Subject: Linear module for our assembly and inspection stations

We build assembly and inspection stations and need a motor-driven linear module: one straight axis that lies flat on the bed and carries our tooling under a camera or against a press tool. We expect to take 1,000 a year. It is a middle-priced product.

It carries 75 kg, with the centre of mass up to 20 mm off the carriage's middle in either direction and 50 mm above the mounting face. Camera jobs need 270 mm at a constant speed of up to 450 mm/s. Press jobs need a steady 600 N along the axis, on its centre line at the mounting face. The carriage must return to a taught point within 0.02 mm, approached from the same side, and the module should last 5,000 km.

The room is 600 mm long, 260 mm wide and 90 mm high up to our tooling plate, with motor but without leads. One fitter lifts it, so 10 kg at most.

These are fixed:
- Motor: our standard 400 W servo, 60 mm square and 124 mm long, 1.27 N m rated and 3.8 N m peak, 3,000 rpm, no brake. Pilot 50 x 3, four 5.5 mm holes on a 70 circle, shaft 14 x 30.
- Tooling plate: four M5 screws at 72 along by 122 across, and two 6 mm dowels 122 apart on the cross centre line.
- Bed: two rows 108 apart, either three M6 threads a row at 180 pitch, or M6 screws from below at 200 pitch. Two 6 mm dowels stand 300 apart in one row.

Screws and wire ends fall on the module, so it must be closed from above. We grease it with the tooling in place. Our controller needs a signal at home and at each end of travel. If the control fails at full speed and load, the carriage must stop at either end without damage.

Your machining shop would build it. Tooling has to pay back at this volume, and there is no labour for scraping or hand fitting.

The designer's answer:

## What the two jobs demand

At 10 m/s², reaching 450 mm/s takes 0.45² / (2 x 10) = 10 mm. The camera job therefore needs 270 + 2 x 10 = 290 mm, and I set the stroke at 300. If the turning parts add half of the 75 kg, the run-up takes 112 x 10 = 1,120 N for a moment. The press job takes 600 N continuously.

## Choices that set the layout

| Choice | Taken | Rejected, and why |
|---|---|---|
| Drive | Ball screw | Toothed belt pulling the carriage: on a 22.3 mm pulley radius, 600 N needs 13.4 N m, so a gearbox of about 11:1. The belt's stretch also adds to the position error |
| Screw lead | 10 mm: 500 mm/s, 695 N | 5 mm: 250 mm/s, too slow. 20 mm: about 350 N, too weak |
| Motor | Beside the body, linked by a belt | In line: 477 mm to the end of the screw's locknut, plus 15 of screw end, 30 of shaft and 124 of motor, is about 645 mm |
| Closing the top | Fixed cover, carriage ears reaching round it | Bellows: folded to a sixth of their length they need over 60 mm at each end of the travel, and screws and wire ends catch in the folds |
| Base | Extruded channel | Milled from solid: a 434 x 135 x 48 bar weighs 7.6 kg, most of it cut away |

Rated thrust is 2π x 1.27 x 0.9 x 0.97 / 0.01 = about 695 N, with 0.9 for the screw and 0.97 for the belt. Peak thrust is about 2,080 N.

## Guides inside a low body

Two low rails, 15 wide and 12.5 high, stand 78 apart. Each carries two short blocks, 52 apart. The blocks' middle lies 8 mm behind the carriage's, and the mounting face is 42 mm above the screw. The worst block in the press job bears:

- weight: 736 / 4 = 184 N
- load off centre lengthways: 736 x 28 / 104 = 198 N
- load off centre sideways: 736 x 20 / 156 = 94 N
- push: 600 x 42 / 104 = 242 N

That is 718 N. With C = 5.35 kN and a load factor of 1.2, life is (5,350 / 862)³ x 50 = about 11,900 km. Run-up raises the load to about 1,140 N and adds 144 N sideways, but only for some 20 mm of each pass.

## Holding the screw against the belt's pull

The pulley overhangs the rear bearings, and the belt pulls it sideways with 2 x 90 = 180 N. A back-to-back 7001 pair with a 5 mm spacer has its load centres 13 + 20 x tan 30° = 24.5 mm apart, so it takes the tilting moment as well as the thrust. The front 6000 bearing floats, so the screw can change length.

The belt has 69 teeth on two 28-tooth pulleys, which puts the axes 102.5 apart and leaves 5 mm between motor and base. With 68 teeth the gap would be 2.5 mm, less than the 3 mm that the motor slides in to free the belt.

## Running past the end

Nine millimetres lie between each limit and the bumpers. Braking at peak thrust, the drive stops 112 kg from 500 mm/s in 0.5² / (2 x 18.5) = 6.8 mm. If it fails, two polyurethane bumpers take the hit, with 7.3 mm of squeeze before metal meets.

I estimate a hit of 7.5 kN, to be tested. At the front it acts 32 mm above the bearing block's sole. The six M6 stand 11.5 mm behind the base's edge, so each is pulled by 7.5 x 32 / (6 x 11.5) = 3.5 kN. With the motor still pushing I estimate 11.2 kN, or 5.2 kN a screw. Each screw's preload at 10 N m is about 8.3 kN. At the rear the hit pulls the belt housing off the base; whether its four M5, two M4 and two M3, and the four M5 that hold the rear block to the floor, are strong enough has to be worked out before release.

The base's length follows: 6 for the front block, 11 of bumper, 318 of travel, 90 of carriage and 9 of rear bumper make 434 mm.

## One floor, one cover

Rails and both bearing blocks stand on one milled floor, so screw and guides share a height. The nut's seat has 0.3 mm of play, and the nut finds the screw's line before its flange is clamped. This replaces hand fitting.

The cover's top is 4.5 mm below the tooling plate. It is screwed at the front and hooked in by two pins at the rear, so with the front cap off it slides out forward under the tooling. The nut's grease nipple is reached along a groove in the carriage, and each guide block has a nipple in its outer end.

## How each piece is made at 1,000 a year

I expect this volume to repay extrusion dies and small moulds, but not a die-casting tool for the belt housing.

| Piece | Material | Process and what it asks |
|---|---|---|
| Base, carriage, top cover | 6063-T6 | Extruded, then milled or drilled; constant sections |
| Front and rear block, belt housing, motor plate | 6061-T6 | Milled; bearing seat and sole in one set-up; rounded pocket corners |
| Bearing cover | C45 | Milled, blackened |
| Three collars, outer spacer | C45 | Turned; ground together to one length, which keeps the bearings' preload |
| Pulleys | 6061-T6 | Turned, teeth cut |
| Pulley flanges | 5052-H32 | Laser-cut, rim flared in a press tool |
| Belt lid | 5052-H32 | Laser-cut, edge rounded |
| Front cap | ABS | Injection moulded; draft, no slides |
| Bumpers | Polyurethane, 90 Shore A | Compression moulded |
| Sensor flag | DC01, zinc plated | Laser-cut, bent |

Bought: rails and blocks, rolled 16 x 10 screw with nut, bearings, belt 345-5M-15, keyless bushes, motor, three fork sensors, nipples and fasteners.

## Order of assembly

1. Screw down the rails and run on the blocks.
2. Load the rear block with its bearings and close it. Put carriage, rear block and front block on the screw.
3. Lower this unit into the base. Screw the carriage to the guide blocks, then pin and tighten the front block. Run the carriage forward and clamp the nut.
4. Fit the bumpers. Tighten the belt housing to the still free rear block and draw it against the base. Run the carriage to the rear to centre the block, then tighten the end screws and last the foot screws.
5. Fit motor, pulleys and belt; tension the belt with the motor plate's screw.
6. Fit sensors and flag, then cover, cap and lid.

## Check against the brief

| Target | Verdict |
|---|---|
| 270 mm at 450 mm/s | Met by calculation: 300 stroke, 500 mm/s |
| 600 N steady | About 695 N by calculation; whether the drag of seals, wipers, preload and brush strips stays within the 95 N to spare has to be measured |
| 5,000 km with 75 kg | Guide blocks pass by calculation; for screw and bearings, 500 million turns have to be worked out from their load ratings; then they and the belt are to be tested |
| Return within 0.02 mm | To be tested; estimate 0.01 at steady temperature. At the front, 5 K of screw warming adds 350 x 0.0000115 x 5 = 0.02 mm, so a warm-up run or a correction has to be worked out |
| 600 x 260 x 90 | Met: 518 x 229 x 78, over screw heads, sensors and motor outlets |
| 10 kg | Estimate 7.7 to 8.7 kg, to be weighed; a kilogram more would still pass |
| Motor, plate and bed fixings | Met; threads from below are blind, so no screw reaches the guide blocks |
| Closed from above | Missed in part: on each side a gap 5.5 mm wide stays open between cover skirt and base wall, so small screws and wire ends can fall in beside the rails. A brush strip along each base wall must close this gap and let the carriage pass; its drag, whether it holds back wire ends, and whether screws caught on it can jam the carriage have to be tested |
| Greasing with tooling on | Missed in the 600 mm room, which leaves 600 - 518 = 82 mm. It works only where the station leaves free space in front: the front cap comes off and the cover slides out; at mid-stroke, under tooling no longer than the carriage, that takes about 270 mm of slide, and more to let the grease gun in from the front. Nipples in the side of a carriage ear must feed the nut and all four guide blocks instead; the grease lines have to be worked out |
| Three signals | Met as drawn: one fork sensor at home and one at each limit; please confirm that your controller takes NPN outputs |
| Stop without damage | To be tested, above all the nut and the screw's bearings: the turning parts' share of the hit, about a third, passes through them |
| Middle price, tooling payback | Not costed; both have to be worked out before release |

Weak spots that stay open:
- The side slots are 13 mm high and stay open, so the station must guard the carriage; your agreement is still needed.
- Nothing holds the axis without power, so it may only lie flat.
- The belt's pull leaves an estimated 36 N sideways on the nut near the rear end, which the screw's life sum must include.

The model that follows has neither the brush strips nor the nipples in the ear yet. Both hold up its release: you asked for a closed top and for greasing under your tooling.

design.py (build123d, millimetres) builds the pieces and their assembly, and ends with product, the parts list, where each made piece names the folder of its shop programs. Its other words: bodies: what moves as one, the first standing still; joins: how the copies of a body hold; joints: a tree, each at 0 in the pose drawn; flexible: thin and springy; stops: copies that meet at the end of a range; couples: gears, screws, belts and cables; order: each copy with the way it comes from, and how far; show: about six seconds of the product at work; stands: false if it is held, hung or bolted down; mounted: what a wall, door or bench holds; in_place: wound, tied or threaded where it sits; carries: the load of its use; yearly: how many are made in a year; spec: the ratings, loads, sizes and flows of such a product; drives: what moves each axis; tools: tool points with their payload; unit: two parts of one bought reducer or screw; harnesses: wires and cables with their ends, holds and runs, cut to length. Part 1 of 2:

FILE: design.py
"""Single-axis ball-screw module, 135 wide, 300 stroke, belt-coupled to a 400 W servo motor folded to the left.

X runs from the base's front end to the belt housing, the motor lies at +Y, the sensors at -Y.
Heights (_Z) are counted from the base's underside.
"""
from functools import cache
from math import asin, cos, degrees, pi, radians, sin, tan

from build123d import *


# ISO metric screws: pitch, clearance hole, counterbore, head diameter, head height, key
PITCH = {3: 0.5, 4: 0.7, 5: 0.8, 6: 1}
CLEAR = {3: 3.4, 4: 4.5, 5: 5.5, 6: 6.6}
COUNTERBORE = {3: 6.5, 4: 7.5, 5: 9.5, 6: 11}
CAP_HEAD = {3: (5.5, 3, 2.5), 4: (7, 4, 3), 5: (8.5, 5, 4), 6: (10, 6, 5)}  # ISO 4762
BUTTON_HEAD = {3: (5.7, 1.65, 2), 4: (7.6, 2.2, 2.5)}  # ISO 7380
SET_SCREW_KEY = 2  # ISO 4026 M4
WASHER = {4: (4.3, 8, 0.5), 5: (5.3, 9, 1)}  # ISO 7092: bore, outside, thickness
EDGE, SLIP = 0.5, 0.03  # lead-in; play of a pilot or ring, on the diameter
RUN_ON, DRILL_POINT = 3, 118  # pitches that a tap drill runs past its thread; its point
DIE_R = 0.4  # corners of the extrusions
PIN_WALL, PIN_SLIT = 0.2, 0.1  # ISO 8752 spring pins, as shares of the diameter

# Axis
STROKE, OVERTRAVEL = 300, 9
SCREW_Z = 36
LEAD = 10

# Base
BASE_L, BASE_W, BASE_H, BASE_WALL = 434, 135, 48, 7.5
SHOULDER_Z, SHOULDER_ANGLE = 44, 30
FOOT_IN, FOOT_OUT, FOOT_H, FOOT_SLOPE, BILGE_Z = 33, 65, 1.5, 1, 6
BAND_Z0, BAND_Z1, BAND_DEPTH = 12.5, 23, 0.5
SLOT_Z, SLOT_MOUTH, SLOT_LIP, SLOT_ROOM, SLOT_DEPTH, SLOT_R = 29, 3.5, 1.7, 5.8, 5.5, 1.5  # for DIN 562 M3 nuts
PORT_HIGH, PORT_LOW = (62.5, 39.5), (59.5, 8)
PORT_DEPTH = 10
SEAT_Z, SHELF_Z = 9, 12.5  # one milled floor carries the rails and both bearing blocks
MOUNT_ROWS, MOUNT_PITCH, MOUNT_BOLT_PITCH, MOUNT_DOWEL_PITCH, MOUNT_SEAT_Z = 108, 200, 180, 300, 4.5
MOUNT_THREAD, MOUNT_DRILLED, MOUNT_DOWEL_DEPTH, MOUNT_DOWEL_DRILLED = 9, 11, 8, 9  # blind, as the guide blocks pass over them
DOWEL_D = 6

# Guides: low profile rail 15, two short square blocks on each (C 5.35 kN, C0 9.4 kN)
# Moment limits beside the full payload, for 10,000 km: pitch and yaw 50 N m about the screw's axis, roll 75 N m; their shares add
RAIL_Y, RAIL_X, RAIL_L, RAIL_W, RAIL_H = 39, 229, 424, 15, 12.5  # the blocks stay on the rails with the bumpers flat
RAIL_PITCH, RAIL_HOLES, RAIL_SINK = 60, 7, 5.3
RAIL_WAIST, RAIL_GROOVE, RAIL_CHAMFER, RAIL_PLAY = 10.4, (4, 6, 7.5, 9.5), 1.5, 0.03
RAIL_PLUG_T, RAIL_PLUG_PRESS = 1.1, 0.15  # flush plugs let the wipers pass the screws
BLOCK_L, BLOCK_STEEL_L, BLOCK_W, BLOCK_H, BLOCK_GAP = 40, 23, 34, 24, 4.5
BLOCK_HOLES, BLOCK_THREAD, BLOCK_PORT_Z = 26, 6, 18.5
BLOCK_XS = (-18, 34)  # from the carriage's middle; the front pair clears the front block's feet, the rear pair's bodies end with the carriage
WIPER_T, RETURN_CAP_CHAMFER = 1.5, 2
PAD_Z = SEAT_Z + BLOCK_H

# Bumpers: peak thrust squeezes a pair by 2, and 88 kg coasting in at 500 mm/s (15.6 J) by 5, of the 7.3 before metal meets
# That hit is 7.5 kN, or 11.2 kN with the motor still pushing; the guide blocks bear it with the load's centre up to 100 above the ears
BUMPER_D, BUMPER_H, BUMPER_FLOOR, BUMPER_SHORE_A = 20, 11, 2, 90
BUMPER_R, BUMPER_DRAFT, BUMPER_CUP_D, BUMPER_HOLE_D = 1, 2, 6, 3.2
BUMPER_FRONT, BUMPER_REAR, BUMPER_THREAD = (23.5, 41), (34, 47), 7
BUMPER_POCKET_D, BUMPER_SINK = 24, 2  # the rear pair's seats in the belt housing

# Carriage, at the rear limit
CARRIAGE_L, CARRIAGE_W = 90, 134
CARRIAGE_X = BASE_L + BUMPER_SINK - BUMPER_H - OVERTRAVEL - CARRIAGE_L / 2
EAR_T, EAR_Z0, EAR_Z1 = 11, 50, 78
EAR_HOLES, EAR_ROWS, FLAG_HOLES, FLAG_HOLE_Z = 72, 122, 50, 61
EAR_THREAD, EAR_DOWEL_DEPTH, DOWEL_PILOT_D, DOWEL_PILOT_DEPTH, NUT_THREAD = 15, 12, 5.8, 13, 11.5
DECK_Z0, DECK_Z1, EAR_ROOT_R, EAR_HEEL_R, DECK_R = 46, 56.5, 2.5, 1, 1.2
BOSS_W, BOSS_Z = 43, 15.5
LEG_X = BLOCK_XS[0] - BLOCK_STEEL_L / 2
STRIKER_W = 68  # beside the boss the legs run on to the front end, where they meet the bumpers
LIP_T, LIP_Z0, LIP_Z1 = 2.5, 29, 41  # both near guide blocks lie against this lip; the far ones find their own place
HUMP_W, HUMP_FOOT_W, HUMP_Z = 72, 84, 66
TUNNEL_W, TUNNEL_Z, TUNNEL_R = 42, 60.5, 6.5
BLOCK_SCREW_Z = DECK_Z1 - CAP_HEAD[4][1]
BLOCK_SCREWS = [(x, y + way * BLOCK_HOLES / 2) for x in BLOCK_XS for y in (-RAIL_Y, RAIL_Y) for way in (-1, 1)]

# Ball nut 16 (DIN 69051), flats to the sides; NUT_X is its flange's seat, from the carriage's middle
NUT_X, NUT_D, NUT_L, NUT_FLANGE_D, NUT_FLANGE_T, NUT_FLATS, NUT_PCD = 2, 28, 47, 48, 10, 40, 38
NUT_SEAT_D = NUT_D + 0.3  # the nut is set to the screw, whatever the guides' height, before its flange is clamped
NUT_BORE, NUT_WIPER_D, NUT_RETURN, NUT_RETURN_PITCH = 16.2, 22, (12, 6), 12

# Greasing, with the top cover off: a nipple in each guide block's outer end cap, and one in the rim of the nut's flange
NIPPLE_L, NIPPLE_THREAD, NIPPLE_FUNNEL, NIPPLE_SLOT, GREASE_HOLE_D = 5, 6, (3, 1), 0.6, 1.5
NUT_PORT_ANGLE = 22.5  # M6, midway between two of the flange's holes (DIN 69051)
NUT_PORT_WAY = Vector(0, 1).rotate(Axis.Z, -NUT_PORT_ANGLE)
NUT_PORT = Plane(NUT_PORT_WAY * NUT_FLANGE_D / 2 + (0, 0, NUT_FLANGE_T / 2), x_dir=(0, 0, -1), z_dir=NUT_PORT_WAY)
ELBOW_AF, ELBOW_H, ELBOW_NOSE_D, ELBOW_NOSE_Z, ELBOW_REACH = 9, 10, 6, 6, 7  # the nut's angled nipple
GUN_WAY_Y, GUN_WAY_W, GUN_WAY_Z = 11.5, 18, 56  # a groove in the carriage leads the gun to it, under the user's plate

# Bearing blocks
# A hit 32 above the front block's sole pulls each of its six M6 with 3.5 kN, or 5.2 kN with the motor pushing; their preload is 8.3 kN at 10 N m
FRONT_L, FRONT_W, FRONT_TOP_W, FRONT_EAVE_Z, COVER_THREAD = 16, 108, 59, 35, 8
FRONT_X = CARRIAGE_X - CARRIAGE_L / 2 - STROKE - OVERTRAVEL - BUMPER_H - FRONT_L
FRONT_FOOT_L, FRONT_FOOT_Z, FRONT_FOOT_GAP, SILL_Z, SILL_R = 26.5, 21, 46, 14.5, 3  # the carriage's boss passes over the sill between the feet
FRONT_SCREW_X, FRONT_SCREW_Y, FRONT_SCREW_PITCH, FOOT_PIN_Y, FOOT_PIN_D, FOOT_PIN_L = 11.5, 38.5, 10.5, 14, 4, 12
FRONT_FOOT_HOLES = [(FRONT_SCREW_X, way * FRONT_SCREW_Y + k * FRONT_SCREW_PITCH) for way in (-1, 1) for k in (-1, 0, 1)]
FOOT_PINS = [(FRONT_SCREW_X, y) for y in (-FOOT_PIN_Y, FOOT_PIN_Y)]
FRONT_SEAT_W, FRONT_SEAT_L, FRONT_SEAT_R = FRONT_W + 3, 25, 8.5  # the base's floor is widened for the feet
BLOCK_CHAMFER = 1.5
REAR_L, REAR_W, REAR_HOLES, REAR_THREAD = 22, 40, 30, 9.5  # it stands between the guide blocks' paths
REAR_SCREW_X, REAR_SCREWS, REAR_SCREW_Z = 422.5, (11, 16), 5.3  # from below, sunk in the base's floor
REAR_X, REAR_TOP_Z = BASE_L - REAR_L, SCREW_Z + REAR_W / 2
PILOT_D, PILOT_L, SHOULDER_BORE = 34, 5, 23.5
RETAINER_T, RETAINER_SPIGOT, RETAINER_RELIEF, RING_EDGE = 6, 2, 1.5, 0.3
RETAINER_SINK, RETAINER_THREAD = 3, 7.5
RETAINER_GAP = 0.5  # the bearing cover stands off the block, so its four M3 squeeze the outer rings: 9 kN at 1.2 N m

# Ball screw and its bearings: bore, outside, width
FIXED, FLOATING = (12, 28, 8), (10, 26, 8)  # 7001 and 6000
INNER_RING_T, RING_GAP = 2.55, 0.3
SCREW_D, BALL_CIRCLE_D, BALL_D, DRIVE_D, SCREW_CHAMFER, RUN_OUT = 16, 16.6, 3.2, 10, 1, 4
COLLAR_D, COLLAR_L = 17, 5  # a module's three collars and its outer spacer are ground together, to one length within 0.002
LOCKNUT_AF, LOCKNUT_D, LOCKNUT_L = 19, 23, 8
FLOATING_X, CLIP_D, CLIP_GROOVE, CLIP_T = -4, 9.6, 1.1, 1  # DIN 471
CLIP_OUTER_D, CLIP_OFFSET, CLIP_GAP, CLIP_EYE_D, CLIP_EYE_HOLE, CLIP_EYE_SPAN = 12.4, 0.4, 1, 3.2, 1.5, 4
SPIGOT_D, GAP_SEAL_D = FIXED[1] - 0.1, COLLAR_D + 0.5
RETAINER_X = REAR_X - RETAINER_GAP
FIXED_X = RETAINER_X + RETAINER_SPIGOT
# A matched pair, back to back and spaced: its load centres lie 24.5 apart, so the belt's 180 N tilts it 1.5 arcmin at most and bows the screw 0.02
FIXED_L = 2 * FIXED[2] + COLLAR_L
FIXED_SEAT_L = FIXED_X + FIXED_L - REAR_X
LOCKNUT_X = FIXED_X + FIXED_L + COLLAR_L
SCREW_X0, THREAD_X, DRIVE_X, SCREW_X1 = -7, 436, 450, 470

# Top cover
COVER_X, COVER_W, COVER_Z0, TOP_Z = -6, 109, 61, 73.5
CROWN_W, CROWN_STEP, LAND_W, COVER_SLOPE, COVER_R = 65.5, 0.5, 71, 13, 4
LAND_Z = TOP_Z - CROWN_STEP
COVER_SCREW_X, COVER_SCREW_SPAN, COVER_SINK_D, COVER_SINK = 2, 50, 8, 2.2
COVER_WALL, COVER_RIB_W, COVER_RIB_Z = 2, 12, 69.5
COVER_PLAY = 0.4  # at the cap, for the sawn length
COVER_PORT, COVER_PORT_D, COVER_PORT_SLIT, COVER_PORT_R = (47.5, 65.5), 6.5, 1.3, 0.8
COVER_PIN_D, COVER_PIN_L, COVER_PIN_DEPTH = 3, 12, 8  # two pins hook its rear end into the belt housing

# Front cap
CAP_DEPTH, CAP_CROWN_R, CAP_CROWN_Z, CAP_EDGE_R, CAP_DRAFT, CAP_SOLE_DRAFT = 29.5, 450, 38, 10, 2.5, 5
CAP_CROWN_AT = (CAP_CROWN_R - CAP_DEPTH, 0, CAP_CROWN_Z - SCREW_Z)
CAP_Z0, CAP_BILGE_Z, CAP_EAVE, CAP_TOP_W, CAP_RIDGE_R, CAP_EAVE_R = 0.4, 2, (53, 69), 67, 10.5, 5
CAP_OVERRUN = 0.1  # the edge's round and the bilge meet the next face at a slight angle
CAP_RECESS_D, CAP_SEAT, CAP_NOTCH_L, CAP_NOTCH_H = 7, 18, 10.5, 7
CAP_PANEL_W, CAP_PANEL_Z, CAP_PANEL_R, CAP_PANEL_DEPTH = 40, 11.5, 6, 0.8
CAP_RIB_SPAN, CAP_RIB_L, CAP_RIB_Z, CAP_RIB_T, RIB_DRAFT = 91, 24.5, 0.3, 1.5, 0.6
CAP_WALL, CAP_SEAT_T, CAP_POCKET_R, CAP_RIB_H = 2.5, 2, 3, 3
CAP_INSIDE_R, CAP_ROOT_R, CAP_STEP_R = 1.5, 0.8, 0.4  # inside corners between walls, at ribs and in shallow steps
SHUT_OFF = 3  # the nuts' notches and the step under the cover lean, as the mould's halves shut on each other there
CREASE_ANGLE = 20  # faces that meet more steeply are blended

# Belt housing and lid
HOUSING_L, HOUSING_W, HOUSING_Y0, HOUSING_Z0 = 50, 210, -67, 1
HOUSING_H, HOUSING_Y1 = TOP_Z - HOUSING_Z0, HOUSING_Y0 + HOUSING_W
HOUSING_Y, HOUSING_Z = HOUSING_Y0 + HOUSING_W / 2, HOUSING_Z0 + HOUSING_H / 2
HOUSING_EDGE_R = 0.5  # breaks the four outer edges that a hand meets
NOTCH_L, NOTCH_W, NOTCH_CHAMFER = 12, 111, 2
NOTCH_R = 1.5  # the two lower corners
COVER_L = BASE_L + NOTCH_L - COVER_X
RECESS_W, RECESS_H, RECESS_R, PLATE_SINK = 72.5, 62, 3.5, 3
TONGUE_W, TONGUE_H, TONGUE_R = 4.5, 36, 0.5  # stands into the recess from its far side
HOUSING_WALL, HOUSING_FLOOR, CHAMBER_Y0, CHAMBER_Y1, CHAMBER_R = 4, 15, -52, 138, 6.5
LID_BOSS_Y, LID_BOSS_H, LID_BOSS_R, LOCKNUT_BORE, PULLEY_PASSAGE = 129, 30, 2, 28, 50
OVERRUN_W, OVERRUN_Z0, OVERRUN_Z1, OVERRUN_R, OVERRUN_DEPTH = 36, 8.5, 34, 5, 8  # pockets for the rails' ends and the rear guide blocks
BLOCK_SCREW_SEAT, END_SCREW_SEAT = 8, 12  # walls under the screw heads
LID_T, LID_R, LID_SCREW_SPAN, LID_PITCH_NEAR, LID_PITCH_FAR = 2.5, 2, 190, 36.5, 21
LID_HOLES = [(side * LID_SCREW_SPAN / 2, up * pitch / 2) for side, pitch in ((-1, LID_PITCH_NEAR), (1, LID_PITCH_FAR)) for up in (-1, 1)]

# Belt drive, HTD 5M, 1:1
TOOTH_PITCH, PULLEY_TEETH, BELT_TEETH, BELT_W, BELT_BACK = 5, 28, 69, 15, 1.7
PITCH_R = TOOTH_PITCH * PULLEY_TEETH / (2 * pi)
CORD_OFFSET, GROOVE_W, GROOVE_DEPTH, TIP_R, BELT_TOOTH_W, BELT_TOOTH_H = 0.57, 3.3, 2.1, 0.3, 3, 2
PULLEY_R = PITCH_R - CORD_OFFSET
CENTRES = (BELT_TEETH - PULLEY_TEETH) * TOOTH_PITCH / 2
BELT_X, PULLEY_W = 461, 17
FLANGE_D, FLANGE_HOLE, FLANGE_T, HUB_D, STAKE_D, STAKE_H, STAKE_GROOVE_D = 48, 36.3, 1, 36, 37.2, 0.5, 34.5
FLARE_D, FLARE_ANGLE, FLARE_R = 44, 15, 2  # leads the belt in
SCREW_BUSH_D, MOTOR_BUSH_D, BUSH_L = 23, 28, 16
PULLEY_L = PULLEY_W + 2 * (FLANGE_T + STAKE_H)

# Servo motor, frame 60
MOTOR_X, MOTOR_Z = BASE_L + PLATE_SINK, 37
BELT_TILT = degrees(asin((MOTOR_Z - SCREW_Z) / CENTRES))
MOTOR_Y = CENTRES * cos(radians(BELT_TILT))
MOTOR_W, MOTOR_L, MOTOR_FLANGE_T, ENCODER_L, FLUTE_R, FLUTE_AT = 60, 124, 7.5, 40, 13.5, 43.7
MOTOR_FLANGE_R, FLUTE_EDGE_R, MOTOR_END_R, MOTOR_SEAM, MOTOR_SEAM_W = 3.5, 3, 5, 0.4, 3
MOTOR_PCD, MOTOR_PILOT_D, MOTOR_PILOT_L, SHAFT_D, SHAFT_L, ROTOR_L = 70, 50, 3, 14, 30, 40  # servo 60
SHAFT_PLAY = 0.1
POWER_AT, POWER_BOOT, POWER_END, POWER_BOOT_D, POWER_BOOT_R = 72, 45, 80, 9, 1
POWER_PLATE, POWER_SCREWS, POWER_SCREW_D, POWER_SCREW_H = (28, 18, 4.5), (22, 12), 5.4, 7.3
ENCODER_AT, ENCODER_BOOT, ENCODER_END, ENCODER_OUTLET = 114, 45, 55, (25, 9)

# Motor plate: it slides in the housing's recess, inward to slacken the belt and outward to tension it
PLATE_T, PLATE_PLAY, SLACK, TAKE_UP = 8, 0.2, 3, 1
PLATE_SCREWS, PLATE_NOTCH_H = (34, 53), 39
TENSION_DROP, TENSION_SINK, TENSION_THREAD = 13, 4.2, 12  # an M4 sunk in the housing's far wall draws it outward
PLATE_TRAVEL, PLATE_SHIFT, RECESS_DEPTH = SLACK + TAKE_UP, (SLACK - TAKE_UP) / 2, PLATE_SINK + PLATE_T
PLATE_W, PLATE_H = RECESS_W - PLATE_TRAVEL, RECESS_H - PLATE_PLAY
TENSION_WALL = HOUSING_Y1 - MOTOR_Y - RECESS_W / 2 + TONGUE_W
PLATE_NOTCH_X = PLATE_SHIFT + PLATE_W / 2 - TONGUE_W - PLATE_PLAY

# Sensors and flag
SENSOR_XS = (63, 352, 378)  # front limit, home, rear limit; each slides along the slot to be set, the limits a stroke apart
SENSOR_T, SENSOR_W, SENSOR_Z0, SENSOR_Z1, FORK_W, FORK_DEPTH = 6.3, 13.6, 6, 45, 5, 9
LUG_L, LUG_H, LUG_T, LUG_HOLES, LUG_HOLE_D = 25.9, 6.2, 3, 20, 3.2
SQUARE_NUT = (5.5, 5.5, 1.8)  # DIN 562 M3
SENSOR_LEAD_Z, SENSOR_LEAD, SENSOR_LEAD_DIP = 10, 6, 20  # each lead dips rearward, to run on under the next sensor
FLAG_T, FLAG_L, FLAG_Z0, FLAG_Z1, FLAG_CORNER_R, FLAG_R = 0.8, 70, 55, 68, 1, 0.5
TAB_W, TAB_OUT, TAB_Z0, TAB_Z1, TAB_RELIEF = 15, 7.8, 38, 54, 1

SIDES = (-1, 1)
UP, DOWN = (Align.CENTER, Align.CENTER, Align.MIN), (Align.CENTER, Align.CENTER, Align.MAX)
STANDING = (Align.CENTER, Align.MIN)


def rear_face(x=0, z=0):
    """Plane that looks along +X, drawn in Y and height, on a piece whose origin is at height z."""
    return Plane((x, 0, -z), x_dir=(0, 1, 0), z_dir=(1, 0, 0))


def front_face(x=0, z=0):
    """The same, looking along -X."""
    return Plane((x, 0, -z), x_dir=(0, -1, 0), z_dir=(-1, 0, 0))


def underside(x=0, y=0, z=0):
    """A place on a face that looks down."""
    return Location((x, y, z), (180, 0, 0))


def far_side(x, y, z):
    """A place on a face that looks along +Y."""
    return Location((x, y, z), (-90, 0, 0))


def both_sides(*half):
    return [*half, *((-y, z) for y, z in reversed(half))]


def corners(sketch, *points):
    return [v for v in sketch.vertices() if any(abs(v.X - y) + abs(v.Y - z) < 0.01 for y, z in points)]


def drill(d, depth):
    Cylinder(d / 2, depth, align=DOWN, mode=Mode.SUBTRACT)


def bore(d, depth):
    """A seat with a lead-in."""
    drill(d, depth)
    Cone(d / 2, d / 2 + EDGE, EDGE, align=DOWN, mode=Mode.SUBTRACT)


def blind(d, depth):
    """A drilled hole that ends in the drill's point."""
    drill(d, depth)
    with Locations((0, 0, -depth)):
        Cone(0, d / 2, d / 2 / tan(radians(DRILL_POINT / 2)), align=DOWN, mode=Mode.SUBTRACT)


def tap(size, depth):
    drill(size, depth)
    blind(size - PITCH[size], depth + RUN_ON * PITCH[size])


def counterbore(size, sink, depth):
    drill(COUNTERBORE[size], sink)
    drill(CLEAR[size], depth)


def ring(bore_d, outer_d, length, edge=0.0):
    with BuildPart() as part:
        with BuildSketch():
            Circle(outer_d / 2)
            Circle(bore_d / 2, mode=Mode.SUBTRACT)
        extrude(amount=length)
        if edge:
            chamfer(part.edges().filter_by(GeomType.CIRCLE), edge)
    return part.part


# Made pieces

def base_profile():
    side, inner, datum = BASE_W / 2, BASE_W / 2 - BASE_WALL, RAIL_Y + RAIL_W / 2
    crest = (side - (BASE_H - SHOULDER_Z) * tan(radians(SHOULDER_ANGLE)), BASE_H)
    with BuildSketch() as profile:
        Polygon(*both_sides(
            (FOOT_IN - FOOT_SLOPE, FOOT_H), (FOOT_IN, 0), (FOOT_OUT, 0), (FOOT_OUT + FOOT_H, FOOT_H), (side, BILGE_Z),
            (side, BAND_Z0), (side - BAND_DEPTH, BAND_Z0), (side - BAND_DEPTH, BAND_Z1), (side, BAND_Z1),
            (side, SHOULDER_Z), crest, (inner, BASE_H),
            (inner, SHELF_Z), (datum, SHELF_Z), (datum, SEAT_Z)), align=None)
        with BuildSketch(mode=Mode.SUBTRACT) as slots:
            with Locations((side - SLOT_LIP, SLOT_Z)):
                Rectangle(SLOT_DEPTH - SLOT_LIP, SLOT_ROOM, align=(Align.MAX, Align.CENTER))
            fillet(slots.vertices().group_by(Axis.X)[0], SLOT_R)
            with Locations((side, SLOT_Z)):
                Rectangle(SLOT_DEPTH, SLOT_MOUTH)
            mirror(about=Plane.YZ)
        lips = [(y, SLOT_Z + way * SLOT_MOUTH / 2) for y in (side, side - SLOT_LIP) for way in SIDES]
        fillet(corners(profile, *both_sides((inner, SHELF_Z), (inner, BASE_H), crest, *lips)), DIE_R)
    return profile.sketch


def make_base():
    with BuildPart() as base:
        extrude(rear_face() * base_profile(), amount=BASE_L)
        # Rails and bearing blocks
        with Locations((RAIL_X, 0, SEAT_Z)), GridLocations(RAIL_PITCH, 2 * RAIL_Y, RAIL_HOLES, 2):
            drill(4, SEAT_Z)
        with BuildSketch(Plane.XY.offset(SEAT_Z)):
            RectangleRounded(2 * FRONT_SEAT_L, FRONT_SEAT_W, FRONT_SEAT_R)
        extrude(amount=SHELF_Z - SEAT_Z, mode=Mode.SUBTRACT)
        with Locations((0, 0, SEAT_Z)):
            with Locations(*FRONT_FOOT_HOLES):
                drill(6, SEAT_Z)
            with Locations(*FOOT_PINS):
                drill(FOOT_PIN_D, SEAT_Z)
        with Locations(underside(REAR_SCREW_X)), GridLocations(*REAR_SCREWS, 2, 2):
            counterbore(5, REAR_SCREW_Z, SEAT_Z)
        # Mounting: M6 from below, M6 cap screws with ISO 7092 washers from above, two ISO 2338 dowels
        with Locations(underside(BASE_L / 2)), GridLocations(MOUNT_PITCH, MOUNT_ROWS, 2, 2):
            drill(6, MOUNT_THREAD)
            drill(6 - PITCH[6], MOUNT_DRILLED)
        with Locations((BASE_L / 2, 0, SHELF_Z)), GridLocations(MOUNT_BOLT_PITCH, MOUNT_ROWS, 3, 2):
            counterbore(6, SHELF_Z - MOUNT_SEAT_Z, SHELF_Z)
        with Locations(underside(BASE_L / 2, -MOUNT_ROWS / 2)), GridLocations(MOUNT_DOWEL_PITCH, 0, 2, 1):
            bore(DOWEL_D, MOUNT_DOWEL_DEPTH)
            blind(DOWEL_PILOT_D, MOUNT_DOWEL_DRILLED)
        # Cap and belt housing
        with Locations(front_face()), Locations(*both_sides(PORT_HIGH, PORT_LOW)):
            tap(3, PORT_DEPTH)
        for size, port in ((3, PORT_HIGH), (4, PORT_LOW)):
            with Locations(rear_face(BASE_L)), Locations(*both_sides(port)):
                tap(size, PORT_DEPTH)
    return base.part


def cover_skin():
    """The top cover's section before it is hollowed."""
    eave = (COVER_W / 2, LAND_Z - (COVER_W - LAND_W) / 2 * tan(radians(COVER_SLOPE)))
    with BuildSketch() as skin:
        Polygon(*both_sides((COVER_W / 2, COVER_Z0), eave, (LAND_W / 2, LAND_Z), (CROWN_W / 2, LAND_Z), (CROWN_W / 2, TOP_Z)), align=None)
        fillet(corners(skin, *both_sides(eave)), COVER_R)
    return skin.sketch


def cover_profile():
    under_z, fall = LAND_Z - COVER_WALL, tan(radians(COVER_SLOPE))
    skirt, (port_y, port_z) = COVER_W / 2 - COVER_WALL, COVER_PORT
    gap_z, flank = port_z + COVER_WALL / 2, COVER_PORT_D / 2
    rib_in, rib_out, rib_h = (COVER_SCREW_SPAN - COVER_RIB_W) / 2, (COVER_SCREW_SPAN + COVER_RIB_W) / 2, under_z - COVER_RIB_Z
    with BuildSketch() as profile:
        add(cover_skin())
        Polygon(*both_sides((skirt, COVER_Z0), (skirt, gap_z), (port_y, gap_z), (port_y, under_z - (port_y - LAND_W / 2) * fall),
                            (LAND_W / 2, under_z), (rib_out + rib_h, under_z), (rib_out, COVER_RIB_Z), (rib_in, COVER_RIB_Z),
                            (rib_in - rib_h, under_z)), align=None, mode=Mode.SUBTRACT)
        fillet(profile.vertices().group_by(Axis.Y)[0], EDGE)
        # Ports for the pins, open downward
        with Locations(*both_sides(COVER_PORT)):
            Circle(flank)
            Rectangle(COVER_PORT_D, flank + EDGE, align=STANDING)
            Circle((COVER_PIN_D - EDGE) / 2, mode=Mode.SUBTRACT)
            Rectangle(COVER_PORT_SLIT, COVER_PORT_D, align=(Align.CENTER, Align.MAX), mode=Mode.SUBTRACT)
        roots = (port_y - flank, under_z - (port_y - flank - LAND_W / 2) * fall), (port_y + flank, gap_z), (skirt, gap_z)
        fillet(corners(profile, *both_sides(*roots)), COVER_PORT_R)
    return Pos(0, -COVER_Z0) * profile.sketch


def make_top_cover():
    """Origin: front end, at the skirts' lower edge."""
    with BuildPart() as cover:
        extrude(rear_face() * cover_profile(), amount=COVER_L)
        with Locations((COVER_SCREW_X - COVER_X, 0, TOP_Z - COVER_Z0)), GridLocations(0, COVER_SCREW_SPAN, 1, 2):
            drill(COVER_SINK_D, COVER_SINK)
            drill(CLEAR[4], TOP_Z - COVER_RIB_Z)
        with Locations(rear_face(COVER_L, COVER_Z0)), Locations(*both_sides(COVER_PORT)):
            blind(COVER_PIN_D, COVER_PIN_DEPTH)
    return cover.part


def carriage_profile():
    side, inner = CARRIAGE_W / 2, CARRIAGE_W / 2 - EAR_T
    with BuildSketch() as profile:
        Polygon(*both_sides((inner, PAD_Z), (inner, EAR_Z0), (side, EAR_Z0), (side, EAR_Z1),
                            (inner, EAR_Z1), (inner, DECK_Z1), (HUMP_FOOT_W / 2, DECK_Z1), (HUMP_W / 2, HUMP_Z)), align=None)
        with Locations((0, BOSS_Z)):
            Rectangle(BOSS_W, PAD_Z - BOSS_Z, align=STANDING)
        with Locations((-inner, LIP_Z0)):
            Rectangle(LIP_T, LIP_Z1 - LIP_Z0, align=(Align.MAX, Align.MIN))
        fillet(corners(profile, *both_sides((inner, EAR_Z0), (HUMP_FOOT_W / 2, DECK_Z1), (HUMP_W / 2, HUMP_Z))), EAR_ROOT_R)
        fillet(corners(profile, *both_sides((side, EAR_Z0))), EAR_HEEL_R)
        fillet(corners(profile, *both_sides((inner, DECK_Z1))), DECK_R)
        chamfer(corners(profile, *both_sides((side, EAR_Z1), (inner, EAR_Z1))), EDGE)
    return profile.sketch


def make_carriage():
    """Origin: the middle, on the screw's axis."""
    side, end = CARRIAGE_W / 2, CARRIAGE_L / 2
    with BuildPart() as carriage:
        extrude(rear_face(0, SCREW_Z) * carriage_profile(), amount=end, both=True)
        # The legs are cut back in front of the guide blocks
        with BuildSketch(Plane.XY.offset(DECK_Z0 - SCREW_Z)), Locations((LEG_X, 0)), GridLocations(0, STRIKER_W + side, 1, 2):
            RectangleRounded(end, side, TUNNEL_R, align=(Align.MAX, Align.CENTER))
        extrude(amount=BOSS_Z - DECK_Z0, mode=Mode.SUBTRACT)
        # Tunnel for the nut's flange and the rear block
        with BuildSketch(rear_face(NUT_X, SCREW_Z)):
            RectangleRounded(TUNNEL_W, TUNNEL_Z, TUNNEL_R, align=STANDING)
            Rectangle(2 * RAIL_Y, PAD_Z, align=STANDING)
        extrude(amount=end, mode=Mode.SUBTRACT)
        # Nut housing 16
        with Locations(rear_face(NUT_X)):
            bore(NUT_SEAT_D, end + NUT_X)
            with PolarLocations(NUT_PCD / 2, 4, 45):
                tap(5, NUT_THREAD)
        # Guide blocks
        with Locations((0, 0, HUMP_Z - SCREW_Z)), Locations(*BLOCK_SCREWS):
            counterbore(4, HUMP_Z - BLOCK_SCREW_Z, HUMP_Z - PAD_Z)
        # Groove from the front end to the nut's nipple
        with BuildSketch(Plane.XY.offset(GUN_WAY_Z - SCREW_Z)):
            SlotCenterPoint((-end, GUN_WAY_Y), (NUT_X + NUT_FLANGE_T / 2, GUN_WAY_Y), GUN_WAY_W)
        extrude(amount=HUMP_Z - GUN_WAY_Z, mode=Mode.SUBTRACT)
        # Ears: the user's plate and its ISO 2338 dowels on top, the flag on either side
        with Locations((0, 0, EAR_Z1 - SCREW_Z)):
            with GridLocations(EAR_HOLES, EAR_ROWS, 2, 2):
                tap(5, EAR_THREAD)
            with GridLocations(0, EAR_ROWS, 1, 2):
                drill(DOWEL_D, EAR_DOWEL_DEPTH)
                blind(DOWEL_PILOT_D, DOWEL_PILOT_DEPTH)
        for way in SIDES:
            with Locations(Plane((0, way * side, FLAG_HOLE_Z - SCREW_Z), (1, 0, 0), (0, way, 0))), GridLocations(FLAG_HOLES, 0, 2, 1):
                drill(5, EAR_T)
    return carriage.part


def creases(part):
    """A part's sharp edges, but for those in the cap's rim."""
    normals = {}
    for face in part.faces():
        for edge in face.edges():
            normals.setdefault(edge, []).append(face.normal_at(edge @ 0.5))
    return ShapeList(edge for edge, pair in normals.items() if edge.center().X < -EDGE and pair[0].get_angle(pair[-1]) > CREASE_ANGLE)


@cache
def cap_form(inset):
    """The cap's body, smaller by inset all round; the outermost keeps its eaves sharp for a tighter round."""
    rim = front_face(0, SCREW_Z)
    with BuildPart() as form:
        with BuildSketch(rim):
            Polygon(*both_sides((BASE_W / 2, CAP_Z0), (BASE_W / 2, SHOULDER_Z), CAP_EAVE, (CAP_TOP_W / 2, TOP_Z)), align=None)
            if inset:
                offset(amount=-inset, kind=Kind.INTERSECTION)
        extrude(amount=CAP_DEPTH + 1)
        draft(form.faces().filter_by(Axis.X, reverse=True).sort_by(Axis.Z)[1:], rim, CAP_DRAFT)
        draft(form.faces().sort_by(Axis.Z)[0], rim, CAP_SOLE_DRAFT)
        _, shoulders, eaves, top = ShapeList(e for e in form.edges() if e.bounding_box().size.X > CAP_DEPTH).group_by(Axis.Z, tol_digits=2)
        fillet(shoulders + top + (eaves if inset else []), CAP_RIDGE_R - inset)
        with Locations(CAP_CROWN_AT):
            Sphere(CAP_CROWN_R - inset if inset else CAP_CROWN_R + CAP_OVERRUN, mode=Mode.INTERSECT)
        crown = form.faces().filter_by(GeomType.SPHERE)[0]
        fillet(crown.edges().sort_by(Axis.Z)[1:], CAP_EDGE_R - inset)
    return form.part


@cache
def cap_outside():
    """The cap before it is hollowed: all that the mould's cavity forms."""
    rim = front_face(0, SCREW_Z)
    with BuildPart() as cap:
        add(cap_form(0))
        with Locations(CAP_CROWN_AT):
            Sphere(CAP_CROWN_R, mode=Mode.INTERSECT)
        fillet([eave for eave in creases(cap.part) if eave.center().Z > 0], CAP_EAVE_R)
        # Two ribs level the drafted underside
        with BuildSketch(rim), Locations(*both_sides((CAP_RIB_SPAN / 2, CAP_Z0))):
            Rectangle(CAP_RIB_T, 2 * CAP_RIB_H)
        extrude(amount=CAP_RIB_L, taper=RIB_DRAFT)
        fillet([root for root in cap.edges(Select.NEW) if root.length > CAP_RIB_L / 2], CAP_ROOT_R)
        split(bisect_by=Plane((0, 0, CAP_RIB_Z - SCREW_Z), z_dir=(sin(radians(RIB_DRAFT)), 0, 1)))
        # The lower edges follow the base's
        lean, rise = tan(radians(CAP_DRAFT)), tan(radians(CAP_SOLE_DRAFT))
        for way in SIDES:
            with BuildSketch(rear_face(1, SCREW_Z)):
                with BuildLine():
                    bilge = ThreePointArc((way * (FOOT_OUT - EDGE), 0), (way * (FOOT_OUT + FOOT_H), CAP_BILGE_Z), (way * (BASE_W / 2 + CAP_OVERRUN), BILGE_Z))
                    Polyline(bilge @ 1, (way * BASE_W, BILGE_Z), (way * BASE_W, 0), bilge @ 0)
                make_face()
            extrude(amount=CAP_DEPTH, dir=(-1, -way * lean, rise), mode=Mode.SUBTRACT)
        with BuildPart(mode=Mode.SUBTRACT) as band:  # the base's band runs on round the cap
            with BuildSketch(Plane.XZ), Locations((0, (BAND_Z0 + BAND_Z1) / 2 - SCREW_Z)):
                Trapezoid(BAND_Z1 - BAND_Z0 + EDGE, 2 * CAP_DEPTH + 1, 90 - RIB_DRAFT, rotation=-90)
            extrude(amount=BASE_W, both=True)
            add(cap_form(BAND_DEPTH), mode=Mode.SUBTRACT)
            fillet([root for root in band.edges(Select.NEW) if root.center().X < -EDGE], CAP_STEP_R)
        with BuildPart(mode=Mode.SUBTRACT) as panel:  # sunk panel
            with BuildSketch(rim.offset(CAP_DEPTH)):
                RectangleRounded(CAP_PANEL_W, 2 * CAP_PANEL_Z, CAP_PANEL_R)
            extrude(amount=-CAP_EDGE_R)
            with Locations(CAP_CROWN_AT):
                Sphere(CAP_CROWN_R - CAP_PANEL_DEPTH, mode=Mode.SUBTRACT)
            fillet(panel.faces().filter_by(GeomType.SPHERE)[0].edges(), CAP_STEP_R)
        with BuildPart(mode=Mode.SUBTRACT) as recesses:  # for the screws' heads
            with BuildSketch(rim.offset(CAP_SEAT)), Locations(*both_sides(PORT_HIGH, PORT_LOW)):
                Circle(CAP_RECESS_D / 2)
            extrude(amount=CAP_DEPTH - CAP_SEAT, taper=-RIB_DRAFT)
            fillet(recesses.edges().group_by(Axis.X)[-1], CAP_STEP_R)
        with Locations(rim.offset(CAP_SEAT)), Locations(*both_sides(PORT_HIGH, PORT_LOW)):
            drill(CLEAR[3], CAP_SEAT_T + CAP_ROOT_R)
    return cap.part


def cap_rooms(grow):
    """Three rooms against a side wall, larger by grow: behind the upper screw's seat, the lower one's, and the nuts' notch."""
    r, floor_z = CAP_RECESS_D / 2, SLOT_Z - CAP_NOTCH_H / 2
    with BuildSketch() as upper, Locations((PORT_HIGH[0] - r - grow, PORT_HIGH[1])):
        SlotOverall(CAP_DEPTH, 2 * (r + grow), align=(Align.MIN, Align.CENTER))
    with BuildSketch() as lower, Locations((PORT_LOW[0] - r - grow, PORT_LOW[1] + r + grow)):
        RectangleRounded(CAP_DEPTH, CAP_DEPTH, r + grow, align=(Align.MIN, Align.MAX))
    with BuildSketch() as pocket, Locations((PORT_HIGH[0] - r - grow, floor_z - grow)):
        RectangleRounded(CAP_DEPTH, PORT_HIGH[1] - r - CAP_RIB_T - floor_z + 2 * grow, CAP_POCKET_R + grow, align=Align.MIN)
    return upper.sketch, lower.sketch, pocket.sketch


@cache
def cap_hollow():
    """All that the mould's core forms: the room round the bosses, their cored backs, the nuts' pockets and the step under the cover."""
    rim, boss_r = front_face(0, SCREW_Z), CAP_RECESS_D / 2 + CAP_RIB_T
    walls, rooms = cap_rooms(CAP_RIB_T), cap_rooms(0)
    with BuildPart() as bosses:
        with BuildSketch(rim) as outline:
            add(walls)
            fillet(outline.vertices().sort_by_distance((PORT_HIGH[0] - boss_r, PORT_HIGH[1] - boss_r))[0], CAP_INSIDE_R)
            mirror(about=Plane.YZ)
        extrude(amount=CAP_DEPTH, dir=rim.z_dir, taper=-RIB_DRAFT)
        for room, depth in zip(rooms, (CAP_SEAT - CAP_SEAT_T, CAP_SEAT - CAP_SEAT_T, CAP_DEPTH)):
            with BuildSketch(rim):
                add(room)
                mirror(about=Plane.YZ)
            extrude(amount=depth, dir=rim.z_dir, taper=RIB_DRAFT, mode=Mode.SUBTRACT)
    with BuildPart() as hollow:
        add(cap_form(CAP_WALL))
        fillet(creases(hollow.part), CAP_INSIDE_R)
        add(bosses.part, mode=Mode.SUBTRACT)
        fillet(creases(hollow.part), CAP_ROOT_R)
        with BuildPart() as notches:  # they let nuts into the base's slots, from the pockets' floors
            with BuildSketch(rim), Locations(*both_sides((BASE_W / 2, SLOT_Z))):
                Rectangle(2 * SLOT_DEPTH, CAP_NOTCH_H)
            extrude(amount=CAP_NOTCH_L, taper=SHUT_OFF)
            fillet(notches.edges().group_by(Axis.X)[0].filter_by(Axis.Y), CAP_ROOT_R)
        with BuildPart() as step:  # under the top cover
            with BuildSketch(rear_face(COVER_X - COVER_PLAY, SCREW_Z)), Locations((0, COVER_Z0 - EDGE)):
                Rectangle(BASE_W, TOP_Z - COVER_Z0 + 2 * EDGE, align=STANDING)
            extrude(amount=COVER_PLAY - COVER_X, taper=-SHUT_OFF)
            fillet(step.edges().group_by(Axis.X)[0].filter_by(Axis.Y), CAP_STEP_R)
    return hollow.part


def make_front_cap():
    """Moulded shell, pulled along X. Origin: the rim, on the screw's axis."""
    with BuildPart() as cap:
        add(cap_outside())
        add(cap_hollow(), mode=Mode.SUBTRACT)
    return cap.part


def front_outline():
    """The front block about the screw's axis."""
    with BuildSketch() as outline:
        Polygon(*both_sides((FRONT_W / 2, SEAT_Z), (FRONT_W / 2, FRONT_EAVE_Z), (FRONT_TOP_W / 2, COVER_RIB_Z)), align=None)
    return Pos(0, -SCREW_Z) * outline.sketch


def front_feet():
    """What runs on from the front block to the rails' ends: a foot to each side of the carriage's boss, and the sill between them."""
    with BuildSketch() as feet:
        with Locations((0, SEAT_Z)):
            Rectangle(FRONT_W, FRONT_FOOT_Z - SEAT_Z, align=STANDING)
        with Locations((0, SILL_Z)):
            RectangleRounded(FRONT_FOOT_GAP, FRONT_FOOT_Z, SILL_R, align=STANDING, mode=Mode.SUBTRACT)
    return Pos(0, -SCREW_Z) * feet.sketch


def make_front_block():
    """Origin: front face, on the screw's axis."""
    with BuildPart() as block:
        extrude(rear_face() * front_outline(), amount=FRONT_L)
        extrude(rear_face() * front_feet(), amount=FRONT_FOOT_L)
        with Locations(rear_face(FRONT_L)):
            bore(FLOATING[1], FRONT_L)  # housing seat 6000, H7; the outer ring floats
        with Locations(rear_face(FRONT_L, SCREW_Z)), Locations(*both_sides(BUMPER_FRONT)):
            tap(3, BUMPER_THREAD)
        with Locations((-FRONT_X, 0, FRONT_FOOT_Z - SCREW_Z)):
            with Locations(*FRONT_FOOT_HOLES):
                drill(CLEAR[6], FRONT_FOOT_Z - SEAT_Z)
            with Locations(*FOOT_PINS):
                drill(FOOT_PIN_D, FRONT_FOOT_Z - SEAT_Z)
        with Locations((COVER_SCREW_X - FRONT_X, 0, COVER_RIB_Z - SCREW_Z)), GridLocations(0, COVER_SCREW_SPAN, 1, 2):
            tap(4, COVER_THREAD)
    return block.part


def rear_outline():
    """The rear block about the screw's axis."""
    with BuildSketch() as outline:
        with Locations((0, SEAT_Z - SCREW_Z)):
            Rectangle(REAR_W, REAR_TOP_Z - SEAT_Z, align=STANDING)
        chamfer(outline.vertices().group_by(Axis.Y)[-1], BLOCK_CHAMFER)
    return outline.sketch


def make_rear_block():
    """Origin: front face, on the screw's axis."""
    with BuildPart() as block:
        extrude(rear_face() * rear_outline(), amount=REAR_L)
        with BuildSketch(rear_face(REAR_L)):
            Circle((PILOT_D - SLIP) / 2)
        extrude(amount=PILOT_L)
        chamfer(block.faces().sort_by(Axis.X)[-1].edges(), EDGE)
        with Locations(front_face()):
            bore(FIXED[1], FIXED_SEAT_L)  # housing seat 7001, H7
            drill(SHOULDER_BORE, REAR_L + PILOT_L)
            with GridLocations(REAR_HOLES, REAR_HOLES, 2, 2):  # bearing cover
                drill(3 - PITCH[3], REAR_L)
                drill(3, RETAINER_THREAD)
        with Locations(rear_face(REAR_L)), GridLocations(REAR_HOLES, REAR_HOLES, 2, 2):  # belt housing
            tap(5, REAR_THREAD)
        with Locations(underside(REAR_SCREW_X - REAR_X, 0, SEAT_Z - SCREW_Z)), GridLocations(*REAR_SCREWS, 2, 2):  # base
            tap(5, REAR_THREAD)
    return block.part


def bearing_cover_outline():
    with BuildSketch() as outline:
        RectangleRounded(REAR_W, REAR_W, (REAR_W - REAR_HOLES) / 2)
    return outline.sketch


def make_bearing_cover():
    """Origin: the face toward the rear block; the spigot points to +Z."""
    with BuildPart() as cover:
        extrude(bearing_cover_outline(), amount=-RETAINER_T)
        Cylinder(SPIGOT_D / 2, RETAINER_SPIGOT, align=UP)
        chamfer(cover.faces().sort_by(Axis.Z)[-1].edges(), RING_EDGE)
        with Locations((0, 0, RETAINER_SPIGOT)):
            drill(SHOULDER_BORE, RETAINER_RELIEF)
            drill(GAP_SEAL_D, RETAINER_SPIGOT + RETAINER_T)
        with Locations(underside(z=-RETAINER_T)), GridLocations(REAR_HOLES, REAR_HOLES, 2, 2):
            counterbore(3, RETAINER_SINK, RETAINER_T)
    return cover.part


def make_collar():
    return ring(FIXED[0] + SLIP, COLLAR_D, COLLAR_L, RING_EDGE)


def make_outer_spacer():
    return ring(SHOULDER_BORE, SPIGOT_D, COLLAR_L, RING_EDGE)

def housing_outline():
    """The belt housing about its middle."""
    with BuildSketch() as outline:
        RectangleRounded(HOUSING_W, HOUSING_H, HOUSING_EDGE_R)
    return outline.sketch


def chamber_outline():
    """The belt chamber; a boss at its far end takes the lid's screws."""
    with BuildSketch() as chamber:
        with Locations((CHAMBER_Y0, HOUSING_Z)):
            Rectangle(CHAMBER_Y1 - CHAMBER_Y0, HOUSING_H - 2 * HOUSING_WALL, align=(Align.MIN, Align.CENTER))
        with Locations((LID_BOSS_Y, HOUSING_Z)):
            RectangleRounded(LID_BOSS_H, LID_BOSS_H, LID_BOSS_R, align=(Align.MIN, Align.CENTER), mode=Mode.SUBTRACT)
        ends = chamber.vertices().group_by(Axis.X)
        fillet(ends[0] + ends[-1], CHAMBER_R)
    return chamber.sketch


def recess_outline():
    """The motor plate's recess about the motor's axis."""
    with BuildSketch() as recess:
        Rectangle(RECESS_W, RECESS_H)
        with Locations((RECESS_W / 2, 0)):
            RectangleRounded(2 * TONGUE_W, TONGUE_H, TONGUE_R, mode=Mode.SUBTRACT)
        sides = recess.vertices().group_by(Axis.X)
        fillet(sides[0] + sides[-1], RECESS_R)
    return recess.sketch


def make_belt_housing():
    """Origin: front face, on the screw's axis."""
    front, back = rear_face(0, SCREW_Z), rear_face(HOUSING_L, SCREW_Z)
    with BuildPart() as housing:
        with BuildSketch(front), Locations((HOUSING_Y, HOUSING_Z)):
            add(housing_outline())
        extrude(amount=HOUSING_L)
        extrude(back * chamber_outline(), amount=HOUSING_FLOOR - HOUSING_L, mode=Mode.SUBTRACT)
        # Notch for the top cover
        with BuildSketch(front) as notch:
            Polygon(*both_sides((NOTCH_W / 2, COVER_Z0), (NOTCH_W / 2, TOP_Z - NOTCH_CHAMFER), (NOTCH_W / 2 + NOTCH_CHAMFER, TOP_Z)), align=None)
            fillet(notch.vertices().group_by(Axis.Y)[0], NOTCH_R)
        extrude(amount=NOTCH_L, mode=Mode.SUBTRACT)
        # Recess for the motor plate, with slots for the pulley and the plate's screws
        with BuildSketch(front), Locations((MOTOR_Y, MOTOR_Z)):
            add(recess_outline())
        extrude(amount=RECESS_DEPTH, mode=Mode.SUBTRACT)
        with BuildSketch(front), Locations((MOTOR_Y - PLATE_SHIFT, MOTOR_Z)):
            SlotCenterToCenter(PLATE_TRAVEL, PULLEY_PASSAGE)
            with GridLocations(*PLATE_SCREWS, 2, 2):
                SlotCenterToCenter(PLATE_TRAVEL, CLEAR[4])
        extrude(amount=HOUSING_FLOOR, mode=Mode.SUBTRACT)
        with Locations(far_side(PLATE_SINK + PLATE_T / 2, HOUSING_Y1, MOTOR_Z - TENSION_DROP - SCREW_Z)):
            counterbore(4, TENSION_SINK, TENSION_WALL)
        # The rear guide blocks run into these pockets as the bumpers give
        with BuildSketch(front), Locations(*both_sides((RAIL_Y, OVERRUN_Z0))):
            RectangleRounded(OVERRUN_W, OVERRUN_Z1 - OVERRUN_Z0, OVERRUN_R, align=STANDING)
        extrude(amount=OVERRUN_DEPTH, mode=Mode.SUBTRACT)
        # Seat for the rear block's pilot, and room for the locknut
        with Locations(front_face()):
            bore(PILOT_D, PILOT_L + EDGE)
            drill(LOCKNUT_BORE, HOUSING_FLOOR)
        # Screws into the rear block and the base, the top cover's pins, the lid and the bumpers
        with Locations(rear_face(HOUSING_FLOOR)), GridLocations(REAR_HOLES, REAR_HOLES, 2, 2):
            counterbore(5, HOUSING_FLOOR - BLOCK_SCREW_SEAT, HOUSING_FLOOR)
        for size, port in ((3, PORT_HIGH), (4, PORT_LOW)):
            with Locations(back), Locations(*both_sides(port)):
                counterbore(size, HOUSING_L - END_SCREW_SEAT, HOUSING_L)
        with Locations(rear_face(HOUSING_FLOOR, SCREW_Z)), Locations(*both_sides(COVER_PORT)):
            drill(CLEAR[3], HOUSING_FLOOR - NOTCH_L)
        with Locations(back), Locations((HOUSING_Y, HOUSING_Z)), Locations(*LID_HOLES):
            tap(4, PORT_DEPTH)
        with Locations(front_face(0, SCREW_Z)), Locations(*both_sides(BUMPER_REAR)):
            drill(BUMPER_POCKET_D, BUMPER_SINK)
            tap(3, BUMPER_SINK + BUMPER_THREAD)
    return housing.part


def make_belt_lid():
    with BuildPart() as lid:
        Box(HOUSING_W, HOUSING_H, LID_T, align=UP)
        fillet(lid.faces().sort_by(Axis.Z)[-1].edges(), LID_R)
        with Locations((0, 0, LID_T)), Locations(*LID_HOLES):
            drill(CLEAR[4], LID_T)
    return lid.part


def motor_plate_outline():
    """A notch in its far edge clears the recess's tongue."""
    depth = TONGUE_W + PLATE_PLAY
    with BuildSketch() as outline:
        with Locations((PLATE_SHIFT, 0)):
            Rectangle(PLATE_W, PLATE_H)
        with Locations((PLATE_SHIFT + (PLATE_W - depth) / 2, 0)):
            Trapezoid(PLATE_NOTCH_H + 2 * depth, depth, 45, rotation=90, mode=Mode.SUBTRACT)
        fillet(outline.vertices(), RECESS_R)
    return outline.sketch


def make_motor_plate():
    """Origin: the motor's seat, on its axis; the plate lies toward +Z."""
    with BuildPart() as plate:
        extrude(motor_plate_outline(), amount=PLATE_T)
        with Locations(Rot(180, 0, 0)):
            bore(MOTOR_PILOT_D, PLATE_T)  # servo 60 input, H7
            with PolarLocations(MOTOR_PCD / 2, 4, 45):
                drill(5, PLATE_T)
            with GridLocations(*PLATE_SCREWS, 2, 2):
                drill(4, PLATE_T)
        with Locations(Plane.YZ.offset(PLATE_NOTCH_X)), Locations((-TENSION_DROP, PLATE_T / 2)):  # tension screw
            drill(4, TENSION_THREAD)
    return plate.part


def pulley_outline():
    """HTD 5M teeth, with a groove on +Y."""
    with BuildSketch() as teeth:
        Circle(PULLEY_R)
        with PolarLocations(PULLEY_R, PULLEY_TEETH, 90):
            SlotOverall(2 * GROOVE_DEPTH, GROOVE_W, mode=Mode.SUBTRACT)
        fillet([v for v in teeth.vertices() if v.center().length > PULLEY_R - 0.01], TIP_R)
    return teeth.sketch


def pulley_blank(bore_d):
    """A pulley about Z, without flanges."""
    with BuildPart() as blank:
        extrude(pulley_outline(), amount=PULLEY_W / 2, both=True)
        Cylinder(HUB_D / 2, PULLEY_L)
        with Locations((0, 0, PULLEY_L / 2)):
            bore(bore_d, PULLEY_L)  # H7, for the keyless bush
    return blank.part


def make_screw_pulley():
    """It has no flanges, so the slack belt slides off it."""
    return pulley_blank(SCREW_BUSH_D)


def make_motor_pulley():
    """A ring punch sinks a groove into each end of the hub, which spreads a bead over the flange."""
    with BuildPart() as wheel:
        add(pulley_blank(MOTOR_BUSH_D))
        with Locations((0, 0, -PULLEY_L / 2), (0, 0, PULLEY_L / 2 - STAKE_H)):
            add(ring(HUB_D, STAKE_D, STAKE_H))
        with BuildSketch(Plane.XZ), Locations(*[(STAKE_GROOVE_D / 2, way * PULLEY_L / 2) for way in SIDES]):
            RegularPolygon(STAKE_H, 4)
        revolve(axis=Axis.Z, mode=Mode.SUBTRACT)
    return wheel.part


def flange_line(inner_r, outer_r, t=0):
    """A face of the flange in radius and height, t from the face toward the belt."""
    slope = radians(FLARE_ANGLE)
    knee = FLARE_D / 2 - t * tan(slope / 2)
    return FilletPolyline((inner_r, t), (knee, t), (outer_r, t + (outer_r - knee) * tan(slope)), radius=FLARE_R - t)


def make_pulley_flange():
    """Origin: the face on the pulley; the rim flares toward +Z."""
    with BuildPart() as flange:
        with BuildSketch(Plane.XZ):
            with BuildLine():
                near, far = flange_line(FLANGE_HOLE / 2, FLANGE_D / 2), flange_line(FLANGE_HOLE / 2, FLANGE_D / 2, FLANGE_T)
                Line(near @ 0, far @ 0)
                Line(near @ 1, far @ 1)
            make_face()
        revolve(axis=Axis.Z)
    return flange.part


def make_bumper():
    with BuildPart() as bumper:
        with BuildSketch():
            Circle(BUMPER_D / 2)
        extrude(amount=BUMPER_H, taper=BUMPER_DRAFT)
        fillet(bumper.faces().sort_by(Axis.Z)[-1].edges(), BUMPER_R)
        with BuildSketch(Plane.XY.offset(BUMPER_FLOOR)):
            Circle(BUMPER_CUP_D / 2)
        extrude(amount=BUMPER_H, taper=-BUMPER_DRAFT, mode=Mode.SUBTRACT)
        with Locations((0, 0, BUMPER_FLOOR)):
            drill(BUMPER_HOLE_D, BUMPER_FLOOR)
    return bumper.part


def make_sensor_flag():
    """Origin: the face on the ear, between the screws; Y is up, Z points away from the ear."""
    z0, z1, knee, tip = (z - FLAG_HOLE_Z for z in (FLAG_Z0, FLAG_Z1, TAB_Z1, TAB_Z0))
    with BuildPart() as flag:
        with BuildSketch():
            with Locations((0, z0)):
                RectangleRounded(FLAG_L, z1 - z0, FLAG_CORNER_R, align=STANDING)
                with GridLocations(TAB_W + TAB_RELIEF, 0, 2, 1):  # bend reliefs
                    Rectangle(TAB_RELIEF, 2 * TAB_RELIEF, mode=Mode.SUBTRACT)
            with GridLocations(FLAG_HOLES, 0, 2, 1):
                Circle(CLEAR[5] / 2, mode=Mode.SUBTRACT)
        extrude(amount=FLAG_T)
        outer = [(knee - FLAG_T, 0), (knee, TAB_OUT)]
        inner = [(knee, FLAG_T), (knee - FLAG_T, TAB_OUT - FLAG_T)]
        with BuildSketch(Plane.YZ) as tab:
            Polygon(outer[0], (z0, 0), (z0, FLAG_T), inner[0], outer[1], (tip, TAB_OUT), (tip, TAB_OUT - FLAG_T), inner[1], align=None)
            fillet(corners(tab, *inner), FLAG_R)
            fillet(corners(tab, *outer), FLAG_R + FLAG_T)
        extrude(amount=TAB_W / 2, both=True)
    return flag.part
